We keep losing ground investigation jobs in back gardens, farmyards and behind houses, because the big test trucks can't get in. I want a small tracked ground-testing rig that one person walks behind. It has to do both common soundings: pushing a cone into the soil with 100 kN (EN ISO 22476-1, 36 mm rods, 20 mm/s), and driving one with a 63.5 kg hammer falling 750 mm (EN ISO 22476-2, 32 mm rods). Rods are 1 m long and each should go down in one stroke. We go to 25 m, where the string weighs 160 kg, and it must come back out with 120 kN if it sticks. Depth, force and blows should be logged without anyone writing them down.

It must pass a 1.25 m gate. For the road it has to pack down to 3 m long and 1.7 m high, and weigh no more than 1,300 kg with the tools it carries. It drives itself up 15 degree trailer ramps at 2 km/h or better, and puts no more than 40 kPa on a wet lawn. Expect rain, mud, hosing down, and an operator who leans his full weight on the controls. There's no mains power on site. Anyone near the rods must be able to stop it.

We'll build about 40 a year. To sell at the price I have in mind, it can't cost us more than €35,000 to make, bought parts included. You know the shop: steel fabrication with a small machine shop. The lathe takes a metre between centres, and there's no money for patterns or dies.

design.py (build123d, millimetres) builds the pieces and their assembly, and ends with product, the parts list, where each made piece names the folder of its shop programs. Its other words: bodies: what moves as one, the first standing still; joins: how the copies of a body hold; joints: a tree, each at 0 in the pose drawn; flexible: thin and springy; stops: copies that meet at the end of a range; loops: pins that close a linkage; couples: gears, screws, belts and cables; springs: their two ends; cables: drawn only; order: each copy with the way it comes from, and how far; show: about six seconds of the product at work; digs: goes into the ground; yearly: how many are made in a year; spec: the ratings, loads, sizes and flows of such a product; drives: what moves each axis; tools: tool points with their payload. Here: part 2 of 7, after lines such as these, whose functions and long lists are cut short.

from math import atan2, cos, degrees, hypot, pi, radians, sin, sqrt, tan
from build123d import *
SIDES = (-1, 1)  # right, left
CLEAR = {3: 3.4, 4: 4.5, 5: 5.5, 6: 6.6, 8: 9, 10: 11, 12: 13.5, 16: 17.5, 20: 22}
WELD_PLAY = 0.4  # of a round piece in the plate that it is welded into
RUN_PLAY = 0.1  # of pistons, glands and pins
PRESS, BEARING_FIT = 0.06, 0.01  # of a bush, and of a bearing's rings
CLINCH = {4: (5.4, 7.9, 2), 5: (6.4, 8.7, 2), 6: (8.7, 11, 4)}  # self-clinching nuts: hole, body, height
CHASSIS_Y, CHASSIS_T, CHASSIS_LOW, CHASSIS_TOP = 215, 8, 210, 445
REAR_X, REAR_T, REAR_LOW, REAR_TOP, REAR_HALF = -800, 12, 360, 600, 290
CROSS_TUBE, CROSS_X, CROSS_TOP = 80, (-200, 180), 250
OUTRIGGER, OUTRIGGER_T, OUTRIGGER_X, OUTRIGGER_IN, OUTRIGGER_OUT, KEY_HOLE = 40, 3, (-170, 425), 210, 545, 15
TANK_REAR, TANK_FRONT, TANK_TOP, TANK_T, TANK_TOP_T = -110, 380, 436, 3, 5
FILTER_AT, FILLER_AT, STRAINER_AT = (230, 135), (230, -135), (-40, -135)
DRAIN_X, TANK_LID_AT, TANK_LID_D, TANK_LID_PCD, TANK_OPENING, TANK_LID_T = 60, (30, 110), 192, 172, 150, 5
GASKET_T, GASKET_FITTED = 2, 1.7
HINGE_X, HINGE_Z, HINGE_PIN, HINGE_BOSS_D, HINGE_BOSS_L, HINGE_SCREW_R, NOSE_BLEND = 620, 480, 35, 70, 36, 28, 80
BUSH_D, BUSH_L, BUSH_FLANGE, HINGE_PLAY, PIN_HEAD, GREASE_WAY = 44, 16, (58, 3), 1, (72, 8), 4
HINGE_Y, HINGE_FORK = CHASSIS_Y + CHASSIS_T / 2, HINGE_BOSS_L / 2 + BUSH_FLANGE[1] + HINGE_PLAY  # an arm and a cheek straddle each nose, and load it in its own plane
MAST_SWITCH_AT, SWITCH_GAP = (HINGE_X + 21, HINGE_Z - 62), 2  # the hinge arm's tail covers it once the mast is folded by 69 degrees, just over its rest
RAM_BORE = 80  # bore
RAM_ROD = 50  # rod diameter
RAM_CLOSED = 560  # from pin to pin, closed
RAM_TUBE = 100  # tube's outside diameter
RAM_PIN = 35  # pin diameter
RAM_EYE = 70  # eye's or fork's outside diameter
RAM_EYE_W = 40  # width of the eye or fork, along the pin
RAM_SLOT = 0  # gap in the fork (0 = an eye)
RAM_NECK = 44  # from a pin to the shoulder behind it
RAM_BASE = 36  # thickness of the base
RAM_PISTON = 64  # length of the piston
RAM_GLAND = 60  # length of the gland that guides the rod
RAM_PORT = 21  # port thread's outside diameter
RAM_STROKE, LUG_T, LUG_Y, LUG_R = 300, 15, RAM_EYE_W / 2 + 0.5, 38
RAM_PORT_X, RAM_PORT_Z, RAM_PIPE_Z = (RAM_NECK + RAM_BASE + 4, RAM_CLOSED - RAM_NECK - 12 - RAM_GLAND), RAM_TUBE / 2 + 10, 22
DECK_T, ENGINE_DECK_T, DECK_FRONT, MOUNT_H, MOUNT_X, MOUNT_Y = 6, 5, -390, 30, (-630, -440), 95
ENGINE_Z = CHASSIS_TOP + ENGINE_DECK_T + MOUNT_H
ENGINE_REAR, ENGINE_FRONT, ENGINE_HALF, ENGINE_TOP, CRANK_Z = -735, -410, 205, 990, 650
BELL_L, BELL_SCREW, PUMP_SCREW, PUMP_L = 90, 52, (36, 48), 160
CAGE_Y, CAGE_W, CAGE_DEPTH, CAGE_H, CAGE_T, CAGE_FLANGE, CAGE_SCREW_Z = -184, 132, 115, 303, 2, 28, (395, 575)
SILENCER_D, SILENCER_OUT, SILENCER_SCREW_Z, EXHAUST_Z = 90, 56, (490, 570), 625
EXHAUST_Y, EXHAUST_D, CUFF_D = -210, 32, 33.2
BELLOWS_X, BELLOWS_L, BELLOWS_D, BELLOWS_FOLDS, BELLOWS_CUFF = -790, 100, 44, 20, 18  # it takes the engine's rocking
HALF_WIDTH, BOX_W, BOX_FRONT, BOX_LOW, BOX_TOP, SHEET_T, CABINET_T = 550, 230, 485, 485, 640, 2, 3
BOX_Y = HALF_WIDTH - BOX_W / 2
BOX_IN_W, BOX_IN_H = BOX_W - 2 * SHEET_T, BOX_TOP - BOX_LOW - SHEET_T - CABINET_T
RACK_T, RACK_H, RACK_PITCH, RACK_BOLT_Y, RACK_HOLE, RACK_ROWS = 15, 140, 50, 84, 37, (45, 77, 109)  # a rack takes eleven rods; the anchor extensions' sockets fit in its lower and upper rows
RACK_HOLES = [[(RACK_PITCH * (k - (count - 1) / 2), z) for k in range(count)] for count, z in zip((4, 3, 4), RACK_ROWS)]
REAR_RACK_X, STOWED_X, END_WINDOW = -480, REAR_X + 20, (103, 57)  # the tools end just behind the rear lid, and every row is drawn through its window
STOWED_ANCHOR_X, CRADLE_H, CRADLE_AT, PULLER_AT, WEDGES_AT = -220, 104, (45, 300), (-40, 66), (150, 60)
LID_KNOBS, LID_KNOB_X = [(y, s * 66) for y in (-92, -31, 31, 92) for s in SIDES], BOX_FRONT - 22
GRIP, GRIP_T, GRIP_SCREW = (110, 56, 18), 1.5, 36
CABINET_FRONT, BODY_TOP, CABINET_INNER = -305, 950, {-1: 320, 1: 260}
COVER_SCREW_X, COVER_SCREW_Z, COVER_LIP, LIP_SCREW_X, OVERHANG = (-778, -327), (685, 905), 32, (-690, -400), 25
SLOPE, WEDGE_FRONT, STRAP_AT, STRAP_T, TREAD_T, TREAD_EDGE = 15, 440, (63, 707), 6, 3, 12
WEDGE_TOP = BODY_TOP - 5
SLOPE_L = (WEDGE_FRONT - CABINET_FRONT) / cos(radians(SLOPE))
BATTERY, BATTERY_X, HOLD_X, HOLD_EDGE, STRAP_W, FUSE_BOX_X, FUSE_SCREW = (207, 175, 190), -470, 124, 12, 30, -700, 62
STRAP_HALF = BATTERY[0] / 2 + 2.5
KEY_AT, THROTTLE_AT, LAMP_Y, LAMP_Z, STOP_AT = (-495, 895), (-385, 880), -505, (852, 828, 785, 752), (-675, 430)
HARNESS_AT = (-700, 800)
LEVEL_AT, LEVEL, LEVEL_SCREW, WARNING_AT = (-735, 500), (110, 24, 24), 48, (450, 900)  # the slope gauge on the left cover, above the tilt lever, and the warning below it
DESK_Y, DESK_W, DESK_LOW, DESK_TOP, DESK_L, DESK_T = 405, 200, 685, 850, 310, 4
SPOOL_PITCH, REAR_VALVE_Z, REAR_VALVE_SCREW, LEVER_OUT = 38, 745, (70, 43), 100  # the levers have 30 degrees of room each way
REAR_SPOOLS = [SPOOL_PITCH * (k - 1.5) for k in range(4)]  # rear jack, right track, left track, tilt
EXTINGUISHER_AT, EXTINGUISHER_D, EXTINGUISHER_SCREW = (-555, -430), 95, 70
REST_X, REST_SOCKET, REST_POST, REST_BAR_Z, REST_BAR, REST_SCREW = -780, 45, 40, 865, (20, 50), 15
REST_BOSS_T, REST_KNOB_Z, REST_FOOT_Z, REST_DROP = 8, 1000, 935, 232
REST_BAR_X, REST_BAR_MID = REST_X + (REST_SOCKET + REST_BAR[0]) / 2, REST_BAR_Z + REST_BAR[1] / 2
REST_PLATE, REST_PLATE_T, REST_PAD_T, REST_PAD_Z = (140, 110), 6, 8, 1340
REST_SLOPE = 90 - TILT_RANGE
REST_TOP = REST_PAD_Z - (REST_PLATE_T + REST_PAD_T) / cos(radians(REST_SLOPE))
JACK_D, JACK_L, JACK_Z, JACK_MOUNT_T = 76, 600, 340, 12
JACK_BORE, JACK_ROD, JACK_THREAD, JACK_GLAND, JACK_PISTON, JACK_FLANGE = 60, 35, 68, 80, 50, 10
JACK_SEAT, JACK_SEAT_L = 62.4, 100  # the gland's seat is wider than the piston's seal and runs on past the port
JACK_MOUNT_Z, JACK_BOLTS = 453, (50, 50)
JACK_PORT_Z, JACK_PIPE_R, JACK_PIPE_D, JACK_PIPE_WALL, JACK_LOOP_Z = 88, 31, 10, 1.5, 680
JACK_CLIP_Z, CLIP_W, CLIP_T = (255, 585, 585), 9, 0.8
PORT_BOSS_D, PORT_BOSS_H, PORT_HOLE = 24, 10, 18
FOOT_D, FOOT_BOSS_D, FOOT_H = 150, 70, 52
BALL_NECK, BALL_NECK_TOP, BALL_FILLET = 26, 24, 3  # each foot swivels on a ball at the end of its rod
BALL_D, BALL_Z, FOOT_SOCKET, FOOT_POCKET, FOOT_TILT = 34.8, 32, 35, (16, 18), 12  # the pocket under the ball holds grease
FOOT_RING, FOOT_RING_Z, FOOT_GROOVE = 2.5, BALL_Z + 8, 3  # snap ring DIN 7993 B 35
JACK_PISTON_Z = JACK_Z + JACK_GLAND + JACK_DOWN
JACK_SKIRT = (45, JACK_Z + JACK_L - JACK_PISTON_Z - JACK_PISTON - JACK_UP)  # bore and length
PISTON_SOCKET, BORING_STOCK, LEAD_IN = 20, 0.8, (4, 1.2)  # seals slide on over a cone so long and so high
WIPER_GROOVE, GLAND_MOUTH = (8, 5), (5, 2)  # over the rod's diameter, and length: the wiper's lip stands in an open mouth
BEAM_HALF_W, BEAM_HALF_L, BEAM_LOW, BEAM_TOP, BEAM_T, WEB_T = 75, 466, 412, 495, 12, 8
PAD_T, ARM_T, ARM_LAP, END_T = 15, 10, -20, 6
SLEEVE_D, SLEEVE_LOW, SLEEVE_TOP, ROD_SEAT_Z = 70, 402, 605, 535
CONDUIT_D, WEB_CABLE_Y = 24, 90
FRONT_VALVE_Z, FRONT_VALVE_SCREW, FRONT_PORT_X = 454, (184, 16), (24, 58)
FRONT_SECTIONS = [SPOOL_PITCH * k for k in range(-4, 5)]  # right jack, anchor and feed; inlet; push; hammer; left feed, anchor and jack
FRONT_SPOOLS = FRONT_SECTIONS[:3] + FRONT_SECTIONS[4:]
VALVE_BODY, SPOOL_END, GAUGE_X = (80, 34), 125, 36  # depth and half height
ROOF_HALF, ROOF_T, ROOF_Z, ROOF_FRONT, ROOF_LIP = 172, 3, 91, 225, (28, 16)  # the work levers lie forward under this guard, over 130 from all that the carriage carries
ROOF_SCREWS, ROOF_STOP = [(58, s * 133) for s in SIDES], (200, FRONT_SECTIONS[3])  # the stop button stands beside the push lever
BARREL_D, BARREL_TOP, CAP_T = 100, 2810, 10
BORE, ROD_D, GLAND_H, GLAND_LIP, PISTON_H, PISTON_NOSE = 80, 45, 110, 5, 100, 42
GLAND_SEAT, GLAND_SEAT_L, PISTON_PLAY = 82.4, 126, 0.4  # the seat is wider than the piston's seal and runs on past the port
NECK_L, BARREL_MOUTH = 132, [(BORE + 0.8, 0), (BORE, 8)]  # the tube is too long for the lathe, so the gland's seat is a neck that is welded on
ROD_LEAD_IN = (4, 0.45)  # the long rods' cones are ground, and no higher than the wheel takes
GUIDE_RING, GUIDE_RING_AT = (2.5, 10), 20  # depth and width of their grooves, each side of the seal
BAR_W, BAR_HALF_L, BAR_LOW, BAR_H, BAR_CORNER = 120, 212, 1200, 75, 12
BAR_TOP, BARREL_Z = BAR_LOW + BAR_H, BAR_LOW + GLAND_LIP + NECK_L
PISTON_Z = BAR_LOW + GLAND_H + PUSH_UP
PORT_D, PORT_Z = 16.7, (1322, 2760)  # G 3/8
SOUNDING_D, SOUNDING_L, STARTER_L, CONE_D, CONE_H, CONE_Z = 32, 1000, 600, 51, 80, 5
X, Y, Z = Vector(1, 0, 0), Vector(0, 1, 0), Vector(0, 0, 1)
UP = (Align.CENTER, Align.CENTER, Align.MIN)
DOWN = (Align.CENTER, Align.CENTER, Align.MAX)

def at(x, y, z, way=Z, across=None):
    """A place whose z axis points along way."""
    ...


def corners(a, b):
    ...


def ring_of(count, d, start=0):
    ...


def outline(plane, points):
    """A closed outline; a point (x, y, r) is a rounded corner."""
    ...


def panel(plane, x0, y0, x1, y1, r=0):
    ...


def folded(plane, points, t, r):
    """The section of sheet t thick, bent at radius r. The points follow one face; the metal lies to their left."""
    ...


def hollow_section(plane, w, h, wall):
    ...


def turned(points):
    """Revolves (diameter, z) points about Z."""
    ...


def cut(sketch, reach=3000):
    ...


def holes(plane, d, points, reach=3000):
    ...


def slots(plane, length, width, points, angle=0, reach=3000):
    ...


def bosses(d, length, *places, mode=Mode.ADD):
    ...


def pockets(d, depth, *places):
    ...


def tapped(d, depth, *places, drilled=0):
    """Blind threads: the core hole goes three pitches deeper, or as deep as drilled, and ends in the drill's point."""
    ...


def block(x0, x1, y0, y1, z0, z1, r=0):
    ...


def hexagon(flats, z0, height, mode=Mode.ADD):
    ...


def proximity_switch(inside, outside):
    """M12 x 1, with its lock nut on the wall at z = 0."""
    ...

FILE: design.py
def make_outrigger():
    with BuildPart() as tube:
        extrude(hollow_section(Plane.XY, OUTRIGGER, OUTRIGGER, OUTRIGGER_T), OUTRIGGER_OUT - OUTRIGGER_IN)
        for d, wall in ((CLEAR[8], 1), (KEY_HOLE, -1)):  # the screws' heads go in from below and bear on the upper wall
            holes(Plane.XZ.offset(-wall * OUTRIGGER / 2), d, [(0, BOX_Y + s * RACK_BOLT_Y - OUTRIGGER_IN) for s in SIDES], 10)
    return tube.part


def make_gusset():
    with BuildPart() as gusset:
        extrude(outline(Plane.XY, [(0, 0), (100, 0), (100, -12), (12, -100), (0, -100)]), DECK_T / 2, both=True)
    return gusset.part


CAGE_SCREWS = [(CAGE_Y + s * (CAGE_W / 2 + CAGE_FLANGE - 10), z) for s in SIDES for z in CAGE_SCREW_Z]


def make_rear_plate():
    half = [(REAR_HALF, REAR_LOW, 10), (REAR_HALF + 50, 415), (HALF_WIDTH - 15, 415, 6), (HALF_WIDTH - 15, BOX_LOW), (REAR_HALF, BOX_LOW), (REAR_HALF, REAR_TOP, 15)]
    with BuildPart() as plate:
        extrude(outline(Plane.YZ, half + [(-p[0], *p[1:]) for p in half[::-1]]), REAR_T)
        holes(Plane.YZ, 12, [(y, JACK_MOUNT_Z + z) for y, z in corners(*JACK_BOLTS)])
        holes(Plane.YZ, 6, CAGE_SCREWS)
        holes(Plane.YZ, CLEAR[8], [(CAGE_Y, z) for z in SILENCER_SCREW_Z])
    return plate.part


def make_engine_deck():
    with BuildPart() as deck:
        block(REAR_X + REAR_T, DECK_FRONT, -CHASSIS_Y - CHASSIS_T / 2, CHASSIS_Y + CHASSIS_T / 2, 0, ENGINE_DECK_T)
        holes(Plane.XY, CLEAR[8], [(x, s * MOUNT_Y) for x in MOUNT_X for s in SIDES])
        holes(Plane.XY, 110, [(sum(MOUNT_X) / 2, 0)])  # to drain the engine's oil
    return deck.part


def make_tank_tray():
    with BuildPart() as tray:
        extrude(folded(Plane.XZ, [(TANK_REAR, TANK_TOP - TANK_TOP_T), (TANK_REAR, CROSS_TOP), (TANK_FRONT, CROSS_TOP), (TANK_FRONT, TANK_TOP - TANK_TOP_T)], TANK_T, 4), CHASSIS_Y, both=True)
        holes(Plane.XY, PORT_HOLE, [(DRAIN_X, 0)])
    return tray.part


def make_tank_top():
    with BuildPart() as top:
        block(TANK_REAR, TANK_FRONT, -CHASSIS_Y, CHASSIS_Y, 0, TANK_TOP_T)
        holes(Plane.XY, 61, [FILTER_AT, FILLER_AT, STRAINER_AT])
        holes(Plane.XY, 6, [(x + s * 48, y) for x, y in (FILTER_AT, FILLER_AT, STRAINER_AT) for s in SIDES])
        holes(Plane.XY, TANK_OPENING, [TANK_LID_AT])
        holes(Plane.XY, 6, [(TANK_LID_AT[0] + x, TANK_LID_AT[1] + y) for x, y in ring_of(6, TANK_LID_PCD)])
    return top.part


def make_tank_lid(thickness=TANK_LID_T, opening=0):
    """Over the hole through which the tank is cleaned."""
    with BuildPart() as lid:
        Cylinder(TANK_LID_D / 2, thickness, align=UP)
        holes(Plane.XY, CLEAR[6], ring_of(6, TANK_LID_PCD))
        if opening:
            holes(Plane.XY, opening, [(0, 0)])
    return lid.part


def make_lid_gasket():
    return make_tank_lid(GASKET_T, TANK_OPENING)


def oval_flange(thickness):
    with BuildSketch() as flange:
        SlotOverall(120, 72)
    extrude(flange.sketch, thickness)
    holes(Plane.XY, CLEAR[6], [(s * 48, 0) for s in SIDES])


def make_flange_gasket():
    with BuildPart() as gasket:
        oval_flange(GASKET_T)
        holes(Plane.XY, 61, [(0, 0)])
    return gasket.part


def tank_fitting(depth, top):
    """A unit that hangs in the tank's top by an oval flange."""
    turned([(0, -depth), (60, -depth), (60, 0)] + top)
    oval_flange(8)


def make_return_filter():
    with BuildPart() as unit:
        tank_fitting(150, [(70, 0), (70, 52), (56, 60), (0, 60)])
        hexagon(24, 60, 10)
    return unit.part


def make_filler():
    with BuildPart() as unit:
        tank_fitting(90, [(50, 0), (50, 24), (72, 24), (72, 48), (64, 54), (0, 54)])
    return unit.part


def make_strainer():
    with BuildPart() as unit:
        tank_fitting(165, [(44, 0), (44, 26), (0, 26)])
        hexagon(36, 26, 18)
    return unit.part


def make_hinge_boss(stock=0):
    """The nose stands in its middle; a bush is pressed into each end."""
    bore, half = BUSH_D - stock, HINGE_BOSS_L / 2
    end = [(HINGE_BOSS_D, half - 1), (HINGE_BOSS_D - 2, half), (BUSH_D + 2, half), (bore, half - 1 - stock / 2)]
    with BuildPart() as boss:
        turned([(d, -z) for d, z in end[::-1]] + end)
    return boss.part


GREASE_DEPTH, NIPPLE_THREAD = PIN_HEAD[1] + ARM_T + HINGE_FORK, 8


def make_hinge_pin(greased=True):
    """Grease goes down its middle, and out between the two bushes."""
    d, length, (head, high) = HINGE_PIN - RUN_PLAY, 2 * (HINGE_FORK + ARM_T) + 3, PIN_HEAD
    with BuildPart() as pin:
        turned([(0, -length), (d - 3, -length), (d, 2 - length), (d, 0), (head, 0), (head, high - 1), (head - 2, high), (0, high)])
        holes(Plane.XY, CLEAR[8], [(s * HINGE_SCREW_R, 0) for s in SIDES])
        if greased:
            tapped(6, NIPPLE_THREAD, at(0, 0, high), drilled=GREASE_DEPTH + GREASE_WAY)
            holes(Plane.XZ, GREASE_WAY, [(0, high - GREASE_DEPTH)])
    return pin.part


def make_hinge_bush():
    bore, d, (rim, flange) = HINGE_PIN + PRESS, BUSH_D + PRESS, BUSH_FLANGE  # pressing it in closes its bore to size
    with BuildPart() as bush:
        turned([(bore, -BUSH_L), (d - 1, -BUSH_L), (d, 1 - BUSH_L), (d, 0), (rim, 0), (rim, flange), (bore + 2, flange), (bore, flange - 1)])
    return bush.part


def make_mast_switch():
    with BuildPart() as switch:
        proximity_switch(HINGE_FORK + CHASSIS_T / 2 - SWITCH_GAP, 12)
    return switch.part


def make_tilt_pin():
    d, length = RAM_PIN - RUN_PLAY, 2 * (LUG_Y + LUG_T)
    with BuildPart() as pin:
        turned([(0, -length), (d - 2, -length), (d, 1 - length), (d, 0), (46, 0), (46, 5), (44, 6), (0, 6)])
        tapped(12, 21, at(0, 0, -length, -Z))
    return pin.part


def ram_helper(x, way):
    with BuildPart() as end:  # an eye, or a fork when SLOT isn't 0
        with Locations(Location((x, 0, 0), (90, 0, 0))):
            Cylinder(RAM_EYE / 2, RAM_EYE_W)
        with Locations((x + way * RAM_NECK / 2, 0, 0)):
            Box(RAM_NECK, RAM_EYE_W, RAM_EYE * 0.8)
        with Locations(Location((x, 0, 0), (90, 0, 0))):
            Cylinder(RAM_PIN / 2 + 0.1, RAM_EYE_W, mode=Mode.SUBTRACT)
        if RAM_SLOT:
            with Locations((x, 0, 0)):
                Box(RAM_EYE + 3, RAM_SLOT, RAM_EYE + 3, mode=Mode.SUBTRACT)
    return end.part


def make_ram_barrel():
    front = RAM_CLOSED - RAM_NECK - 12
    with BuildPart() as barrel:
        with Locations(Location(((RAM_NECK + front) / 2, 0, 0), (0, 90, 0))):
            Cylinder(RAM_TUBE / 2, front - RAM_NECK)
        chamfer(barrel.edges().filter_by(GeomType.CIRCLE), 2)
        with BuildSketch(Plane.YZ.offset(front - 10)):
            Circle(RAM_TUBE / 2)
            Circle(RAM_TUBE / 2 - 1, mode=Mode.SUBTRACT)
        extrude(amount=1.5, mode=Mode.SUBTRACT)  # the joint of the screwed gland
        for x in RAM_PORT_X:  # oil ports
            with Locations((x, 0, RAM_TUBE / 4 + 5)):
                Cylinder(RAM_PORT / 2 + 4, RAM_TUBE / 2 + 10)
            with Locations((x, 0, RAM_TUBE / 2 + 4)):
                Cylinder(RAM_PORT / 2, 12, mode=Mode.SUBTRACT)
        with Locations(Location(((RAM_NECK + RAM_BASE + front - RAM_GLAND) / 2, 0, 0), (0, 90, 0))):
            Cylinder(RAM_BORE / 2, front - RAM_GLAND - RAM_NECK - RAM_BASE, mode=Mode.SUBTRACT)
        with Locations(Location((front - RAM_GLAND / 2, 0, 0), (0, 90, 0))):
            Cylinder(RAM_ROD / 2 + 0.05, RAM_GLAND + 2, mode=Mode.SUBTRACT)
        add(ram_helper(0, 1))
    return barrel.part


def make_ram_rod():
    tail = RAM_NECK + RAM_BASE
    with BuildPart() as rod:
        with Locations(Location((tail + RAM_PISTON / 2, 0, 0), (0, 90, 0))):
            Cylinder(RAM_BORE / 2 - 0.05, RAM_PISTON)
        with Locations(Location(((tail + RAM_CLOSED - RAM_NECK + 2) / 2, 0, 0), (0, 90, 0))):
            Cylinder(RAM_ROD / 2, RAM_CLOSED - RAM_NECK + 2 - tail)
        add(ram_helper(RAM_CLOSED, -1))
    return rod.part


def make_holding_valve():
    """Screwed into the ram's base port by its hollow bolt, so that no hose lies between them."""
    with BuildPart() as valve:
        block(-30, 40, -25, 25, 0, 45, 3)
        bosses(RAM_PORT, 11, at(0, 0, -11))
        hexagon(27, 45, 9)
        bosses(22, 18, *[at(x, -25, RAM_PIPE_Z, -Y) for x in (-12, 22)])  # the two cartridges
    return valve.part


def make_ram_elbow():
    with BuildPart() as elbow:
        bosses(RAM_PORT, 11, at(0, 0, -11))
        block(-14, 14, -14, 14, 0, 35, 7)
    return elbow.part


# ---------------------------------------------------------------- power unit


def make_engine():
    """At its place along X, with the crankshaft at z = 0."""
    base, top, shroud = ENGINE_Z - CRANK_Z, ENGINE_TOP - CRANK_Z, ENGINE_REAR + 75
    with BuildPart() as engine:
        extrude(outline(Plane.YZ.offset(shroud), [(-125, base), (125, base), (125, 90, 40), (-125, 90, 40)]), ENGINE_FRONT - shroud)  # crankcase
        for s in SIDES:  # finned cylinders in a V, with their rocker covers
            bank = Plane((-560 + 15 * s, 0, 0), X, (0, s, 1))
            extrude(panel(bank.offset(80), -52, -42, 52, 42, 20), 150)
            for k in range(7):
                extrude(panel(bank.offset(130 + 12 * k), -72, -56, 72, 56, 16), 5)
        extrude(outline(Plane.YZ.offset(ENGINE_REAR + 10), [(-150, base + 15, 60), (150, base + 15, 60), (ENGINE_HALF, 60, 80), (ENGINE_HALF, 235, 40), (-ENGINE_HALF, 235, 40), (-ENGINE_HALF, 60, 80)]), 65)  # blower housing
        bosses(240, 10, at(ENGINE_REAR, 0, 60, X))
        with BuildSketch(Plane.YZ.offset(ENGINE_REAR)):
            with Locations((0, 60)):
                with PolarLocations(78, 20):
                    Rectangle(64, 10)
        extrude(amount=8, mode=Mode.SUBTRACT)  # fan screen
        with BuildPart() as tank:
            block(ENGINE_REAR + 12, ENGINE_FRONT - 30, -190, 190, 225, top - 8, 45)
            fillet(tank.edges().group_by(Axis.Z)[-1], 25)
        bosses(60, 12, at(-520, 90, top - 10))  # filler cap
        bosses(76, 150, at(-640, -155, -95, X))  # starter
        bosses(76, 70, at(-480, 120, -90, Y))  # oil filter
        bosses(EXHAUST_D, 70, at(BELLOWS_X + BELLOWS_L, EXHAUST_Y, EXHAUST_Z - CRANK_Z, X))  # exhaust manifold
        bosses(EXHAUST_D - 2, 150, at(BELLOWS_X + BELLOWS_L + 50, EXHAUST_Y, EXHAUST_Z - CRANK_Z, Vector(1, 2, 3).normalized()))
        block(ENGINE_FRONT - 35, ENGINE_FRONT - 32, -180, 180, 140, 230)  # heat shield
        slots(Plane.YZ.offset(ENGINE_FRONT - 33), 56, 9, [(17 * k, 184) for k in range(-10, 11)], 90, 4)
        bosses(25, 40, at(ENGINE_FRONT, 0, 0, X))
        pockets(8, 18, *[at(ENGINE_FRONT, y, z, X) for y, z in corners(BELL_SCREW, BELL_SCREW)], *[at(x, s * MOUNT_Y, base, -Z) for x in MOUNT_X for s in SIDES])
    return engine.part


def make_engine_mount():
    with BuildPart() as mount:
        turned([(8, 0), (50, 0), (50, MOUNT_H), (8, MOUNT_H), (8, MOUNT_H + 14), (0, MOUNT_H + 14), (0, 13), (8, 13)])
    return mount.part


def make_bell_housing():
    with BuildPart() as bell:
        turned([(90, 0), (172, 0), (172, 10), (110, 10), (100, BELL_L - 16), (80, BELL_L - 16), (80, 30)])
        block(-46, 46, -58, 58, BELL_L - 16, BELL_L, 10)
        holes(Plane.XY, 36.5, [(0, 0)])
        holes(Plane.XY, CLEAR[8], corners(BELL_SCREW, BELL_SCREW))
        pockets(8, 15, *[at(x, y, BELL_L) for x, y in corners(*PUMP_SCREW)])
    return bell.part


def make_coupling():
    with BuildPart() as coupling:
        turned([(25, 12), (56, 12), (56, 72), (18, 72), (18, 46), (0, 46), (0, 40), (25, 40)])
    return coupling.part


def make_pump():
    with BuildPart() as pump:
        block(-46, 46, -58, 58, 0, 12, 10)
        for z in (12, 88):  # two gear sections
            block(-50, 50, -39, 39, z, z + 72, 18)
        block(-44, 44, -34, 34, 12, PUMP_L - 4, 16)
        turned([(0, 0), (36.4, 0), (36.4, -5), (18, -5), (18, -42), (0, -42)])
        holes(Plane.XY, CLEAR[8], corners(*PUMP_SCREW))
    return pump.part


def make_silencer():
    with BuildPart() as silencer:
        turned([(0, 370), (28, 370), (28, 400), (70, 400), (SILENCER_D, 412), (SILENCER_D, 645), (70, 655), (0, 655)])
        block(30, SILENCER_OUT, -15, 15, SILENCER_SCREW_Z[0] - 15, SILENCER_SCREW_Z[1] + 15)
        bosses(EXHAUST_D, SILENCER_OUT + BELLOWS_X - REAR_X, at(0, EXHAUST_Y - CAGE_Y, EXHAUST_Z, X))
        pockets(8, 16, *[at(SILENCER_OUT, 0, z, X) for z in SILENCER_SCREW_Z])
    return silencer.part


def make_bellows():
    """Each cuff is slit, so that its clip draws it onto the stub."""
    step, wall = BELLOWS_L / BELLOWS_FOLDS, (CUFF_D - EXHAUST_D) / 2
    fold = lambda root, crest, inset: ((root, 0.2 * step + inset), (crest, 0.3 * step + inset), (crest, 0.7 * step - inset), (root, 0.8 * step - inset))
    skin = lambda root, *sizes: [(root, -BELLOWS_CUFF), *[(d, step * k + z) for k in range(BELLOWS_FOLDS) for d, z in fold(root, *sizes)], (root, BELLOWS_L + BELLOWS_CUFF)]
    with BuildPart() as bellows:
        turned(skin(CUFF_D, BELLOWS_D, 0) + skin(EXHAUST_D, BELLOWS_D - 2 * wall, wall)[::-1])
        slots(Plane.XZ, 20, 1.5, [(0, -BELLOWS_CUFF), (0, BELLOWS_L + BELLOWS_CUFF)], 90)
    return bellows.part


def make_exhaust_clip():
    with BuildPart() as clip:
        turned([(CUFF_D, -6), (CUFF_D + 2 * CLIP_T, -6), (CUFF_D + 2 * CLIP_T, 6), (CUFF_D, 6)])
        block(-10, 10, CUFF_D / 2 + 0.3, CUFF_D / 2 + 10, -6, 6, 3)
        bosses(8, 6, at(10, CUFF_D / 2 + 5, 0, X))
    return clip.part


def make_cage():
    half, brim = CAGE_W / 2, CAGE_W / 2 + CAGE_FLANGE
    with BuildPart() as cage:
        extrude(folded(Plane.XY, [(-CAGE_T, brim), (-CAGE_T, half), (-CAGE_DEPTH, half), (-CAGE_DEPTH, -half), (-CAGE_T, -half), (-CAGE_T, -brim)], CAGE_T, 3), CAGE_H)
        slots(Plane.YZ, CAGE_H - 30, 10, [(16 * k, CAGE_H / 2) for k in range(-3, 4)], 90)
        slots(Plane.XZ, CAGE_H - 30, 10, [(-CAGE_DEPTH / 2 + 16 * (k - 2.5), CAGE_H / 2) for k in range(6)], 90)
        holes(Plane.YZ, CLEAR[6], [(s * (brim - 10), z - REAR_LOW) for s in SIDES for z in CAGE_SCREW_Z])
    return cage.part


def make_cage_top():
    with BuildPart() as top:
        block(-CAGE_DEPTH, -CAGE_T - 3, -CAGE_W / 2, CAGE_W / 2, 0, CAGE_T, 5)
        slots(Plane.XY, CAGE_DEPTH - 30, 10, [(-CAGE_DEPTH / 2 - 2, 16 * k) for k in range(-3, 4)])
    return top.part


# ---------------------------------------------------------------- side housings


def make_rod_box():
    half, high = BOX_W / 2, BOX_TOP - BOX_LOW - CABINET_T
    with BuildPart() as tray:
        extrude(folded(Plane.YZ.offset(REAR_X), [(-half, high), (-half, 0), (half, 0), (half, high)], SHEET_T, 2), BOX_FRONT - REAR_X)
        holes(Plane.XY, CLEAR[8], [(x, s * RACK_BOLT_Y) for x in (REAR_RACK_X, *OUTRIGGER_X) for s in SIDES])
    return tray.part


def make_box_deck():
    with BuildPart() as deck:
        block(REAR_X, BOX_FRONT, -BOX_W / 2, BOX_W / 2, -CABINET_T, 0)
        holes(Plane.XY, CLINCH[6][0], [(x + s * d, 0) for x, d in ((BATTERY_X, HOLD_X), (FUSE_BOX_X, FUSE_SCREW)) for s in SIDES])
        holes(Plane.XY, CLEAR[6], [(LID_KNOB_X, 0)])
    return deck.part


def make_rod_rack():
    half = BOX_IN_W / 2 - 5
    with BuildPart() as rack:
        extrude(panel(Plane.YZ, -half, 0, half, RACK_H), RACK_T / 2, both=True)
        holes(Plane.YZ, RACK_HOLE, [hole for row in RACK_HOLES for hole in row])
        tapped(8, 19, *[at(0, s * RACK_BOLT_Y, 0, -Z) for s in SIDES])
    return rack.part


def make_cradle():
    with BuildPart() as cradle:
        extrude(outline(Plane.YZ, [(-55, 0), (55, 0), (28, CRADLE_H), (-28, CRADLE_H)]), STRAP_T / 2, both=True)
        holes(Plane.YZ, SOUNDING_D + 0.5, [(0, CRADLE_H)])
    return cradle.part


def make_end_frame():
    a, b = BOX_IN_W / 2, BOX_IN_H / 2
    with BuildPart() as frame:
        extrude(panel(Plane.XY, -a, -b, a, b, 2), STRAP_T)
        cut(panel(Plane.XY, -END_WINDOW[0], -END_WINDOW[1], *END_WINDOW, 8))
        holes(Plane.XY, 6, LID_KNOBS)
    return frame.part


def make_rear_lid():
    with BuildPart() as lid:
        extrude(panel(Plane.XY, -BOX_W / 2, -BOX_IN_H / 2, BOX_W / 2, BOX_IN_H / 2, 4), CABINET_T)
        holes(Plane.XY, CLEAR[6], LID_KNOBS)
    return lid.part


def make_front_lid():
    half, back = BOX_IN_H / 2, LID_KNOB_X - BOX_FRONT - 18
    with BuildPart() as lid:
        extrude(folded(Plane.XZ, [(back, -half + 0.5), (0, -half + 0.5), (0, half), (back, half)], CABINET_T, 4), BOX_IN_W / 2 - 4, both=True)
        holes(Plane.YZ, 4, [(s * GRIP_SCREW, 0) for s in SIDES])
        holes(Plane.XY.offset(half), CLINCH[6][0], [(LID_KNOB_X - BOX_FRONT, 0)], 10)
    return lid.part


def make_lid_grip():
    """A hooded pull, open below."""
    a, b, out = GRIP[0] / 2, GRIP[1] / 2, GRIP[2]
    with BuildPart() as grip:
        extrude(outline(Plane.YZ, [(-b, 0), (b, 0), (b, out, 4), (b - 12, out), (-b, 2 * GRIP_T)]), a, both=True)
        cut(outline(Plane.YZ, [(-b, GRIP_T), (b - GRIP_T, GRIP_T), (b - GRIP_T, out - GRIP_T, 4 - GRIP_T), (b - 12, out - GRIP_T), (b - 12, out), (-b, out)]), a - GRIP_T)
        holes(Plane.XY, CLEAR[4], [(s * GRIP_SCREW, 0) for s in SIDES])
    return grip.part


def cabinet(side):
    """Three walls, with a return at each end for the cover's screws."""
    inner, outer, back = side * CABINET_INNER[side], side * (HALF_WIDTH - SHEET_T), 34
    line = [(REAR_X + back, outer), (REAR_X, outer), (REAR_X, inner), (CABINET_FRONT, inner), (CABINET_FRONT, outer), (CABINET_FRONT - back, outer)]
    extrude(folded(Plane.XY.offset(BOX_TOP), line[::side], CABINET_T, 3), BODY_TOP - 2 * SHEET_T - BOX_TOP)
    holes(Plane.XZ.offset(-outer), CLINCH[6][0], [(x, z) for x in COVER_SCREW_X for z in COVER_SCREW_Z], 10)
    holes(Plane.XZ.offset(-inner), CLINCH[6][0], [(x, BODY_TOP - COVER_LIP + 10) for x in LIP_SCREW_X], 10)
    holes(Plane.XZ.offset(-inner), CLEAR[8], [(REST_BAR_X, REST_BAR_MID + s * REST_SCREW) for s in SIDES], 10)
    holes(Plane.XZ.offset(-inner), 44, [HARNESS_AT], 10)


def make_right_cabinet():
    with BuildPart() as walls:
        cabinet(-1)
        holes(Plane.YZ.offset(REAR_X), 22.3, [KEY_AT], 10)
        holes(Plane.YZ.offset(REAR_X), 12.2, [THROTTLE_AT] + [(LAMP_Y, z) for z in LAMP_Z], 10)
    return walls.part


def make_left_cabinet():
    with BuildPart() as walls:
        cabinet(1)
        valve_cutout(Plane.YZ.offset(REAR_X), DESK_Y)
    return walls.part


def valve_cutout(plane, y):
    cut(panel(plane, y - 2 * SPOOL_PITCH, REAR_VALVE_Z - 20, y + 2 * SPOOL_PITCH, REAR_VALVE_Z + 20, 4), 10)
    holes(plane, CLEAR[8], [(y + a, REAR_VALVE_Z + b) for a, b in corners(*REAR_VALVE_SCREW)], 10)


def cover(side):
    """Top and outer side of a cabinet in one, with a lip over its inner wall."""
    inner, outer = side * (CABINET_INNER[side] - SHEET_T), side * HALF_WIDTH
    line = [(outer, BOX_TOP), (outer, BODY_TOP), (inner, BODY_TOP), (inner, BODY_TOP - COVER_LIP)]
    extrude(folded(Plane.YZ.offset(REAR_X), line[::side], SHEET_T, 2), CABINET_FRONT - REAR_X)
    holes(Plane.XZ.offset(-outer), CLEAR[6], [(x, z) for x in COVER_SCREW_X for z in COVER_SCREW_Z], 10)
    holes(Plane.XZ.offset(-inner), CLEAR[6], [(x, BODY_TOP - COVER_LIP + 10) for x in LIP_SCREW_X], 10)


def make_right_cover():
    with BuildPart() as sheet:
        cover(-1)
        holes(Plane.XY, CLEAR[6], [(EXTINGUISHER_AT[0] + s * EXTINGUISHER_SCREW, EXTINGUISHER_AT[1]) for s in SIDES])
    return sheet.part


def make_left_cover():
    with BuildPart() as sheet:
        cover(1)
        block(REAR_X - OVERHANG, REAR_X, CABINET_INNER[1] + 8, HALF_WIDTH - 10, BODY_TOP - SHEET_T, BODY_TOP)
        holes(Plane.XY, 22.3, [STOP_AT])
        holes(Plane.XY, CLEAR[4], [(LEVEL_AT[0] + s * LEVEL_SCREW, LEVEL_AT[1]) for s in SIDES])
        slots(Plane.XZ.offset(-HALF_WIDTH), 70, 10, [(BATTERY_X + s * 42, 720 + 18 * k) for s in SIDES for k in range(8)], reach=10)  # air for the oil cooler
    return sheet.part


def make_wedge_side():
    front = WEDGE_FRONT - CABINET_FRONT
    with BuildPart() as side:
        extrude(outline(Plane.XZ, [(0, 0), (front, 0), (front, WEDGE_TOP - BOX_TOP - front * tan(radians(SLOPE))), (0, WEDGE_TOP - BOX_TOP)]), SHEET_T / 2, both=True)
    return side.part


def make_wedge_front():
    with BuildPart() as front:
        extrude(panel(Plane.YZ, -BOX_IN_W / 2, 0, BOX_IN_W / 2, WEDGE_TOP - BOX_TOP - SLOPE_L * sin(radians(SLOPE))), -SHEET_T)
    return front.part


def make_lid_strap():
    with BuildPart() as strap:
        Box(30, BOX_IN_W, STRAP_T, align=DOWN)
        holes(Plane.XY, 6, [(0, 0)])
    return strap.part


def make_tread_plate():
    """Its long edges are folded down over the tool box's sides."""
    step, half = 46, BOX_W / 2 + 1.5 + TREAD_T
    with BuildPart() as plate:
        extrude(folded(Plane.YZ.offset(4), [(half, -TREAD_EDGE), (half, TREAD_T), (-half, TREAD_T), (-half, -TREAD_EDGE)], TREAD_T, 1.5), SLOPE_L)
        with BuildSketch(Plane.XY.offset(TREAD_T)):
            for way in SIDES:
                with Locations(*[(40 + step * i, step * j) for i in range(16) for j in range(-2, 3) if (i + j) % 2 == (way > 0) and (abs(j) < 2 or 1 < i < 14)]):
                    Polygon((-22, 0), (0, -6), (22, 0), (0, 6), rotation=45 * way, align=None)
        extrude(amount=1.5)
        holes(Plane.XY, CLEAR[6], [(x, 0) for x in STRAP_AT])
    return plate.part


def make_desk_top():
    half = DESK_W / 2
    with BuildPart() as desk:
        extrude(folded(Plane.XZ, [(0, DESK_LOW), (0, DESK_TOP), (-DESK_L, DESK_TOP)], DESK_T, 4), half, both=True)
        cut(panel(Plane.XY.offset(DESK_TOP), 28 - DESK_L, 12 - half, -24, half - 12, 15), 10)  # the rim is the operator's hand rail
        valve_cutout(Plane.YZ, 0)
    return desk.part


def make_desk_cheek():
    high = DESK_TOP - DESK_T - DESK_LOW
    with BuildPart() as cheek:
        extrude(outline(Plane.XZ, [(-DESK_T, 0), (-DESK_T, high - 5), (-DESK_T - 5, high), (-DESK_L, high), (-DESK_L, high - 18), (-30, 0)]), DESK_T / 2, both=True)
        cut(outline(Plane.XZ, [(-28, 32, 8), (-28, high - 22, 8), (75 - DESK_L, high - 22, 6)]))
    return cheek.part

def make_rear_valve():
    """Spool valves in one block, which is screwed on at x = 0; each spool ends in a lever cap."""
    with BuildPart() as valve:
        block(0, 90, -90, 90, -55, 55, 4)
        pockets(8, 16, *[at(0, y, z, -X) for y, z in corners(*REAR_VALVE_SCREW)])
        for y in REAR_SPOOLS:
            block(-LEVER_OUT - 16, 0, y - 15, y + 15, -17, 17)
        pockets(8, 14, *[at(-LEVER_OUT, y, 17) for y in REAR_SPOOLS])
        bosses(22, 12, *[at(90, y, z, X) for y in REAR_SPOOLS for z in (-22, 22)])
        bosses(36, 50, at(45, 65, 55))  # coil of the dump valve
        bosses(36, 42, at(60, 90, 0, Y))  # coil that frees the track spools
    return valve.part


def make_front_valve():
    half, (deep, high) = FRONT_VALVE_SCREW[0] + 12, VALVE_BODY
    with BuildPart() as valve:
        block(0, deep, 24 - half, half - 24, -high, high, 4)
        block(0, 10, -half, half, -29, 29)
        holes(Plane.YZ, CLEAR[8], corners(*FRONT_VALVE_SCREW))
        for y in FRONT_SPOOLS:
            block(deep, SPOOL_END, y - 15, y + 15, -17, 17)
        pockets(8, 14, *[at(SPOOL_END, y, 0, X) for y in FRONT_SPOOLS], *[at(x, y, high) for x, y in ROOF_SCREWS])
        bosses(20, 10, *[at(x, y, -high, -Z) for y in FRONT_SECTIONS for x in FRONT_PORT_X])
        pockets(13.2, 13, at(GAUGE_X, FRONT_SECTIONS[3], high))  # G 1/4, for the gauge
    return valve.part


def make_lever_guard():
    """A wall between the levers and the mast, and a roof over them, so that neither a rod nor a knee can throw one."""
    deep, high = VALVE_BODY
    line = [(ROOF_FRONT + ROOF_LIP[0], ROOF_Z - ROOF_LIP[1]), (ROOF_FRONT, ROOF_Z), (deep - ROOF_T, ROOF_Z), (deep - ROOF_T, high + ROOF_T), (GAUGE_X + 11, high + ROOF_T)]
    with BuildPart() as guard:
        extrude(folded(Plane.XZ, line, ROOF_T, ROOF_T), ROOF_HALF, both=True)
        holes(Plane.XY, CLEAR[8], ROOF_SCREWS)
        holes(Plane.XY, 22.3, [ROOF_STOP])
    return guard.part


def make_lever():
    with BuildPart() as lever:
        turned([(0, -11), (8, -11), (8, 0), (12, 0), (10, 72), (20, 74), (26, 96), (18, 104), (0, 104)])
    return lever.part


def make_gauge():
    with BuildPart() as gauge:
        bosses(13.2, 11, at(0, 0, -11))
        hexagon(14, 0, 16)
        bosses(63, 28, at(0, 0, 16))
        pockets(57, 2, at(0, 0, 44))
    return gauge.part


def make_cooler():
    half = BATTERY[0] / 2
    with BuildPart() as cooler:
        block(-HOLD_X - 12, HOLD_X + 12, -15, 95, 0, 3)
        block(-half, half, 35, 95, 3, 240)
        slots(Plane.XZ.offset(-95), 2 * half - 24, 8, [(0, 28 + 17 * k) for k in range(12)], reach=6)
        bosses(190, 45, at(0, 35, 125, -Y))  # fan
        bosses(80, 70, at(0, 35, 125, -Y))
        holes(Plane.XY, CLEAR[6], [(s * HOLD_X, 0) for s in SIDES])
    return cooler.part


def make_battery():
    with BuildPart() as battery:
        block(-BATTERY[0] / 2, BATTERY[0] / 2, -BATTERY[1] / 2, BATTERY[1] / 2, 0, BATTERY[2], 6)
        bosses(17, 18, *[at(s * 78, 60, BATTERY[2]) for s in SIDES])
    return battery.part


def make_battery_tray():
    a, b = BATTERY[0] / 2 + 0.3, BATTERY[1] / 2 + 0.3
    with BuildPart() as tray:
        block(-HOLD_X - 12, HOLD_X + 12, -b - 12, b + 12, 0, STRAP_T, 12)
        cut(panel(Plane.XY, -a, -b, a, b, 3))
        holes(Plane.XY, CLEAR[6], [(s * HOLD_X, 0) for s in SIDES])
    return tray.part


def make_battery_strap():
    half, high = STRAP_HALF, BATTERY[2] - STRAP_T
    with BuildPart() as strap:
        extrude(folded(Plane.XZ, [(-HOLD_X - HOLD_EDGE, 0), (-half, 0), (-half, high), (half, high), (half, 0), (HOLD_X + HOLD_EDGE, 0)], SHEET_T, 2), STRAP_W / 2, both=True)
        holes(Plane.XY, CLEAR[6], [(s * HOLD_X, 0) for s in SIDES])
    return strap.part


def make_fuse_box():
    with BuildPart() as box:
        block(-FUSE_SCREW - 10, FUSE_SCREW + 10, -20, 20, 0, 3)
        block(-50, 50, -70, 70, 0, 75, 8)
        bosses(40, 14, at(0, -30, 75))  # isolator
        holes(Plane.XY, CLEAR[6], [(s * FUSE_SCREW, 0) for s in SIDES])
    return box.part


def panel_unit(d, depth, head):
    """A switch or lamp with a threaded body behind the panel."""
    turned([(0, -depth), (d, -depth), (d, 0)] + head)


def make_key_switch():
    with BuildPart() as switch:
        panel_unit(22, 45, [(30, 0), (28, 9), (0, 9)])
        block(-11, 11, -1.5, 1.5, 9, 38)
    return switch.part


def make_stop_button():
    with BuildPart() as button:
        panel_unit(22, 47, [(29.5, 0), (29.5, 11), (22, 11), (22, 20), (40, 20), (40, 34), (32, 39), (0, 39)])
    return button.part


def make_lamp():
    with BuildPart() as lamp:
        panel_unit(12, 28, [(16, 0), (16, 3), (10, 7), (0, 8)])
    return lamp.part


def make_throttle():
    with BuildPart() as knob:
        panel_unit(12, 30, [(18, 0), (18, 5), (10, 5), (10, 14), (32, 17), (34, 24), (28, 28), (0, 29)])
    return knob.part


def make_panel_nut(d):
    with BuildPart() as nut:
        hexagon(d + 5, 0, 4)
        holes(Plane.XY, d, [(0, 0)])
    return nut.part


def make_grommet():
    hole, bore, lip = 44, 36, 48
    with BuildPart() as grommet:
        turned([(bore, -2), (lip, -2), (lip, 0), (hole, 0), (hole, CABINET_T), (lip, CABINET_T), (lip, CABINET_T + 2), (bore, CABINET_T + 2)])
    return grommet.part


def make_cable_bush():
    with BuildPart() as bush:
        turned([(CONDUIT_D - 4, -WEB_T), (CONDUIT_D - 1, -WEB_T), (CONDUIT_D + 0.08, 1 - WEB_T), (CONDUIT_D + 0.08, 0), (CONDUIT_D + 4, 0), (CONDUIT_D + 4, 2), (CONDUIT_D - 4, 2)])
    return bush.part


def make_cable_gland():
    with BuildPart() as gland:
        turned([(0, -8), (12, -8), (12, 7), (15, 7), (15, 18), (12, 22), (0, 22)])
        hexagon(15, 0, 3.5)
        hexagon(15, 7, 9)
        holes(Plane.XY, 6.6, [(0, 0)])
    return gland.part


def make_extinguisher():
    """The bottle lies along z, in its vehicle bracket; the bracket's foot is at x = 58."""
    with BuildPart() as bottle:
        with BuildSketch(Plane.XZ):
            add(outline(Plane.XY, [(0, -135), (EXTINGUISHER_D / 2, -135, 25), (EXTINGUISHER_D / 2, 130, 32), (14, 130), (14, 160), (0, 160)]))
        revolve(axis=Axis.Z)
        block(-30, 16, -11, 11, 160, 185)  # valve and lever
        block(-42, -30, -11, 11, 95, 185)
        bosses(EXTINGUISHER_D + 4, 20, *[at(0, 0, s * EXTINGUISHER_SCREW - 10) for s in SIDES])
        block(44, 58, -22, 22, -110, 110)
        pockets(6, 12, *[at(58, 0, s * EXTINGUISHER_SCREW, X) for s in SIDES])
    return bottle.part


def make_tags():
    """The extinguisher's two inspection tags on their strings, from the knot at its valve."""
    way = Vector(-cos(radians(20)), 0, sin(radians(20)))
    with BuildPart() as tags:
        bosses(8, 6, at(0, 0, 0, -X))
        for eye, length, lean in ((Vector(-46, 0, 8), 180, 23), (Vector(-12, -60, 26), 92, 25)):
            extrude(panel(Plane(at(*eye, way, -Y) * Rot(0, 0, -lean)), -48, 12 - length, 48, 12, 5), 1)
            bosses(2, (eye + X * 3).length + 2, at(-3, 0, 0, eye + X * 3))
    return tags.part


def make_slope_gauge():
    """A bubble in a curved tube, which lies along the rig and is read from above."""
    long, wide, high = LEVEL
    with BuildPart() as gauge:
        block(-long / 2, long / 2, -wide / 2, wide / 2, 0, high, 3)
        slots(Plane.XY.offset(high), 80, 10, [(0, 0)], reach=3)
        pockets(4, 6, *[at(s * LEVEL_SCREW, 0, 0, -Z) for s in SIDES])
    return gauge.part


def make_slope_warning():
    with BuildPart() as plate:
        extrude(panel(Plane.XY, -50, -25, 50, 25, 4), 1.5)
    return plate.part


def make_rest_bar():
    with BuildPart() as bar:
        block(-REST_BAR[0] / 2, REST_BAR[0] / 2, -CABINET_INNER[-1], CABINET_INNER[1], -REST_BAR[1] / 2, REST_BAR[1] / 2)
        tapped(8, 16, *[at(0, s * CABINET_INNER[s], k * REST_SCREW, Y * s) for s in SIDES for k in SIDES])
    return bar.part


def rest_tube(size, wall, foot, top):
    extrude(hollow_section(Plane.XY, size, size, wall), top - foot + size)
    split(bisect_by=Plane((0, 0, top - foot), z_dir=(sin(radians(REST_SLOPE)), 0, cos(radians(REST_SLOPE)))), keep=Keep.BOTTOM)
    holes(Plane.XZ.offset(size / 2), CLEAR[8], [(0, REST_KNOB_Z - foot)], 10)


def make_rest_socket():
    """Lowered, the post's plate lies on its top."""
    with BuildPart() as socket:
        rest_tube(REST_SOCKET, 2, REST_BAR_Z, REST_TOP - REST_DROP)
    return socket.part


def make_rest_boss():
    with BuildPart() as boss:
        block(-12, 12, -12, 12, 0, REST_BOSS_T, 3)
        holes(Plane.XY, 8, [(0, 0)])
    return boss.part


def make_rest_post():
    with BuildPart() as post:
        rest_tube(REST_POST, 3, REST_FOOT_Z, REST_TOP)
        holes(Plane.XZ.offset(REST_POST / 2), CLEAR[10], [(0, REST_KNOB_Z + REST_DROP - REST_FOOT_Z)], 10)  # here the knob only keeps it in
    return post.part


def make_rest_plate(thickness=REST_PLATE_T):
    with BuildPart() as plate:
        extrude(panel(Plane.XY, -REST_PLATE[0] / 2, -REST_PLATE[1] / 2, REST_PLATE[0] / 2, REST_PLATE[1] / 2, 8), thickness)
    return plate.part


def make_rest_pad():
    return make_rest_plate(REST_PAD_T)


# ---------------------------------------------------------------- cylinders


def gland_bore(rod, low, top):
    """From the top down: the groove of the U-cup, the guide, the groove of the wiper, the mouth."""
    bore, groove, mouth, lip = rod + RUN_PLAY, rod + WIPER_GROOVE[0], rod + GLAND_MOUTH[0], low + GLAND_MOUTH[1]
    return [(bore, top), (bore, top - 10), (rod + 10, top - 10), (rod + 10, top - 18), (bore, top - 18), (bore, lip + WIPER_GROOVE[1]), (groove, lip + WIPER_GROOVE[1]), (groove, lip), (mouth, lip), (mouth, low)]


def gland_nose(bore, seat, top):
    """From the bottom up: the groove of the O-ring and the lead-in."""
    d = seat - RUN_PLAY
    return [(d, top - 30), (bore - 6, top - 30), (bore - 6, top - 25), (d, top - 25), (d, top - 3), (d - 2, top)]


def piston(bore, play, rod, high, screw, nose=22, rings=()):
    """An O-ring in its socket seals the way past the screw. Guide rings stand so far from the seal's groove."""
    d, middle, socket, seal = bore - play, (high + nose) / 2, rod + RUN_PLAY, PISTON_SOCKET / 2
    grooves = sorted([(middle, bore - 12, 4.5)] + [(middle + z, bore - 2 * GUIDE_RING[0], GUIDE_RING[1] / 2) for z in rings])
    outside = [point for z, floor, half in grooves for point in ((d, z - half), (floor, z - half), (floor, z + half), (d, z + half))]
    turned([(rod + 2, 0), (bore - 12, 0), (bore - 12, nose - 1), (d - 2, nose - 1), (d, nose), *outside, (d, high - 1), (d - 2, high),
            (CLEAR[screw], high), (CLEAR[screw], PISTON_SOCKET), (socket, PISTON_SOCKET), (socket, seal + 2), (rod + 4.8, seal + 2), (rod + 4.8, seal - 2), (socket, seal - 2), (socket, 1)])


def piston_rod(d, length, screw, depth, lead_in=LEAD_IN):
    long, tip = lead_in[0], d - 2 * lead_in[1]
    turned([(0, 0), (tip, 0), (d, long), (d, length - long), (tip, length), (0, length)])
    tapped(screw, depth, at(0, 0, 0, -Z), at(0, 0, length))


def make_jack_barrel(stock=0):
    """The piston's seal passes the port untouched, and enters the bore over a cone."""
    bore, seat = JACK_BORE - stock, JACK_SEAT - stock
    with BuildPart() as barrel:
        turned([(JACK_THREAD, 0), (JACK_D, 0), (JACK_D, JACK_L), (bore, JACK_L), (bore, JACK_SEAT_L + LEAD_IN[0]), (seat, JACK_SEAT_L), (seat, 38 + 1.7 * stock), (JACK_THREAD - 2, 32), (JACK_THREAD + 1, 32), (JACK_THREAD + 1, 26), (JACK_THREAD, 26)])
        pockets(PORT_HOLE, JACK_D / 2 - 20, at(JACK_D / 2, 0, JACK_PORT_Z, X))
    return barrel.part


def make_jack_port():
    spigot = PORT_HOLE - WELD_PLAY
    with BuildPart() as boss:
        turned([(14, -4), (spigot, -4), (spigot, 0), (PORT_BOSS_D, 0), (PORT_BOSS_D, PORT_BOSS_H - 1), (PORT_BOSS_D - 2, PORT_BOSS_H), (14, PORT_BOSS_H)])
    return boss.part


def make_jack_cap():
    """Its skirt stops the piston, so that the foot is never drawn against the gland."""
    spigot, (hollow, skirt) = JACK_BORE - 0.2, JACK_SKIRT
    with BuildPart() as cap:
        turned([(14, -15), (hollow, -15), (hollow, -skirt), (spigot - 2, -skirt), (spigot, 1 - skirt), (spigot, 0), (JACK_D, 0), (JACK_D, JACK_FLANGE - 2), (JACK_D - 4, JACK_FLANGE), (14, JACK_FLANGE)])
    return cap.part


def make_jack_gland():
    with BuildPart() as gland:
        turned([(JACK_D, -JACK_FLANGE), (JACK_D, 0), (JACK_THREAD - 3, 0), (JACK_THREAD - 3, 4), (JACK_THREAD, 4), (JACK_THREAD, 24), (JACK_SEAT - RUN_PLAY, 27)] + gland_nose(JACK_BORE + 2, JACK_SEAT, JACK_GLAND) + gland_bore(JACK_ROD, -JACK_FLANGE, JACK_GLAND))
        pockets(6, 6, *[at(s * 30, 0, -JACK_FLANGE, -Z) for s in SIDES])  # for a pin spanner
    return gland.part


def make_jack_piston():
    with BuildPart() as part:
        piston(JACK_BORE, RUN_PLAY, JACK_ROD, JACK_PISTON, 16)
    return part.part


def make_jack_rod():
    """From the centre of its ball, over which the gland and its seals go on."""
    length, long = JACK_PISTON_Z + PISTON_SOCKET - BALL_Z, LEAD_IN[0]
    r, tip, neck = JACK_ROD / 2, JACK_ROD / 2 - LEAD_IN[1], BALL_NECK / 2
    with BuildPart() as rod:
        with BuildSketch(Plane.XZ) as section:
            Polygon((0, 0), (neck, 0), (neck, BALL_NECK_TOP), (tip, BALL_NECK_TOP + long), (r, BALL_NECK_TOP + 2 * long), (r, length - long), (tip, length), (0, length), align=None)
            Circle(BALL_D / 2)
            split(bisect_by=Plane.YZ)
            fillet(section.vertices().group_by(Axis.X)[1], BALL_FILLET)
        revolve(axis=Axis.Z)
        tapped(16, 34, at(0, 0, length))
    return rod.part


def make_jack_foot():
    """It lies flat on sloping ground, and hangs on the ball by its snap ring."""
    bore = FOOT_SOCKET
    with BuildPart() as foot:
        turned([(0, 0), (FOOT_D, 0), (FOOT_D, 6), (FOOT_BOSS_D, 18), (FOOT_BOSS_D, FOOT_H - 3), (FOOT_BOSS_D - 6, FOOT_H), (bore + 2, FOOT_H), (bore, FOOT_H - 1), (bore, BALL_Z), (0, BALL_Z)])
        with Locations((0, 0, BALL_Z)):
            Sphere(bore / 2, arc_size2=0, align=DOWN, mode=Mode.SUBTRACT)
        pockets(*FOOT_POCKET, at(0, 0, BALL_Z))
        pockets(bore + FOOT_RING, FOOT_GROOVE, at(0, 0, FOOT_RING_Z + FOOT_GROOVE / 2))
    return foot.part


def jack_plate(thickness, hole):
    extrude(panel(Plane.XY, -65, -65, 65, 65, 8), thickness)
    holes(Plane.XY, hole, corners(*JACK_BOLTS))


def make_jack_mount():
    with BuildPart() as plate:
        jack_plate(JACK_MOUNT_T, CLEAR[12])
    return plate.part


def make_jack_pad():
    with BuildPart() as plate:
        jack_plate(PAD_T, 12)
    return plate.part


def make_check_valve():
    """Screwed into the barrel's port by its hollow bolt, along -x."""
    out = 2 * JACK_PIPE_R - JACK_D / 2 - PORT_BOSS_H
    with BuildPart() as valve:
        block(0, 44, -20, 20, -24, 56, 3)
        bosses(14, 12, at(0, 0, 0, -X))
        bosses(20, 8, at(44, 0, 0, X))
        bosses(18, 14, at(out, 0, 56))
        pockets(JACK_PIPE_D, 12, at(out, 0, 70))
    return valve.part


def make_pipe_fitting():
    with BuildPart() as fitting:
        hexagon(19, 0, 25)
        bosses(14, 12, at(0, 0, -12))
        pockets(JACK_PIPE_D, 12, at(0, 0, 25))
        holes(Plane.XY, 7, [(0, 0)])
    return fitting.part


JACK_PIPE_ENDS = (JACK_L + JACK_FLANGE + 13, JACK_PORT_Z + 58)


def make_jack_pipe():
    with BuildPart() as pipe:
        with BuildLine(Plane.XZ):
            Line((0, JACK_PIPE_ENDS[0]), (0, JACK_LOOP_Z))
            ThreePointArc((0, JACK_LOOP_Z), (JACK_PIPE_R, JACK_LOOP_Z + JACK_PIPE_R), (2 * JACK_PIPE_R, JACK_LOOP_Z))
            Line((2 * JACK_PIPE_R, JACK_LOOP_Z), (2 * JACK_PIPE_R, JACK_PIPE_ENDS[1]))
        with BuildSketch(Plane.XY.offset(JACK_PIPE_ENDS[0])):
            Circle(JACK_PIPE_D / 2)
            Circle(JACK_PIPE_D / 2 - JACK_PIPE_WALL, mode=Mode.SUBTRACT)
        sweep()
    return pipe.part


def make_jack_clip():
    """Holds the pipe to the barrel."""
    with BuildPart() as clip:
        with BuildSketch():
            Rectangle(2 * JACK_PIPE_R, CLIP_T, align=(Align.MIN, Align.CENTER))
            for x, d in ((0, JACK_D), (2 * JACK_PIPE_R, JACK_PIPE_D)):
                with Locations((x, 0)):
                    Circle(d / 2 + CLIP_T)
                    Circle(d / 2, mode=Mode.SUBTRACT)
        extrude(amount=CLIP_W)
    return clip.part


def make_barrel_neck(stock=0):
    """Its seat is wider than the piston's seal, which so passes the port untouched."""
    long, seat, bore = LEAD_IN[0], GLAND_SEAT - stock, BARREL_MOUTH[0][0] - stock
    with BuildPart() as neck:
        turned([(GLAND_SEAT + 3, 0), (BARREL_D, 0), (BARREL_D, NECK_L - 3), (BARREL_D - 6, NECK_L), (bore, NECK_L), (bore, GLAND_SEAT_L + long), (seat, GLAND_SEAT_L), (seat, long * (1 + stock / 3))])
        pockets(PORT_D, 20, at(BARREL_D / 2, 0, PORT_Z[0] - BAR_LOW - GLAND_LIP, X))
    return neck.part


def make_barrel():
    """Of cylinder tube that is sold honed to H8 over its whole length; nothing is welded to it where the piston runs."""
    length = BARREL_TOP - BARREL_Z
    with BuildPart() as barrel:
        turned([(BARREL_D, 0), (BARREL_D, length), (BORE, length), *BARREL_MOUTH[::-1]])
        pockets(PORT_D, 20, at(BARREL_D / 2, 0, PORT_Z[1] - BARREL_Z, X))
    return barrel.part


def make_barrel_cap():
    spigot, top = BORE - WELD_PLAY, CAP_T + 15
    with BuildPart() as cap:
        turned([(0, -30), (spigot - 2, -30), (spigot, -29), (spigot, 0), (BARREL_D, 0), (BARREL_D, CAP_T), (spigot, CAP_T), (spigot, top - 1), (spigot - 2, top), (0, top)])
        tapped(16, 34, at(0, 0, top))
    return cap.part


def make_gland():
    with BuildPart() as gland:
        turned([(BARREL_D - 4, 0), (BARREL_D - 4, GLAND_LIP), (GLAND_SEAT - RUN_PLAY, GLAND_LIP)] + gland_nose(BORE + 2, GLAND_SEAT, GLAND_H) + gland_bore(ROD_D, 0, GLAND_H))
    return gland.part


def make_piston():
    with BuildPart() as part:
        piston(BORE, PISTON_PLAY, ROD_D, PISTON_H, 20, PISTON_NOSE, (-GUIDE_RING_AT, GUIDE_RING_AT))
    return part.part


def make_piston_rod():
    with BuildPart() as rod:
        piston_rod(ROD_D, PISTON_Z + PISTON_SOCKET - ROD_SEAT_Z, 20, 45, ROD_LEAD_IN)
    return rod.part
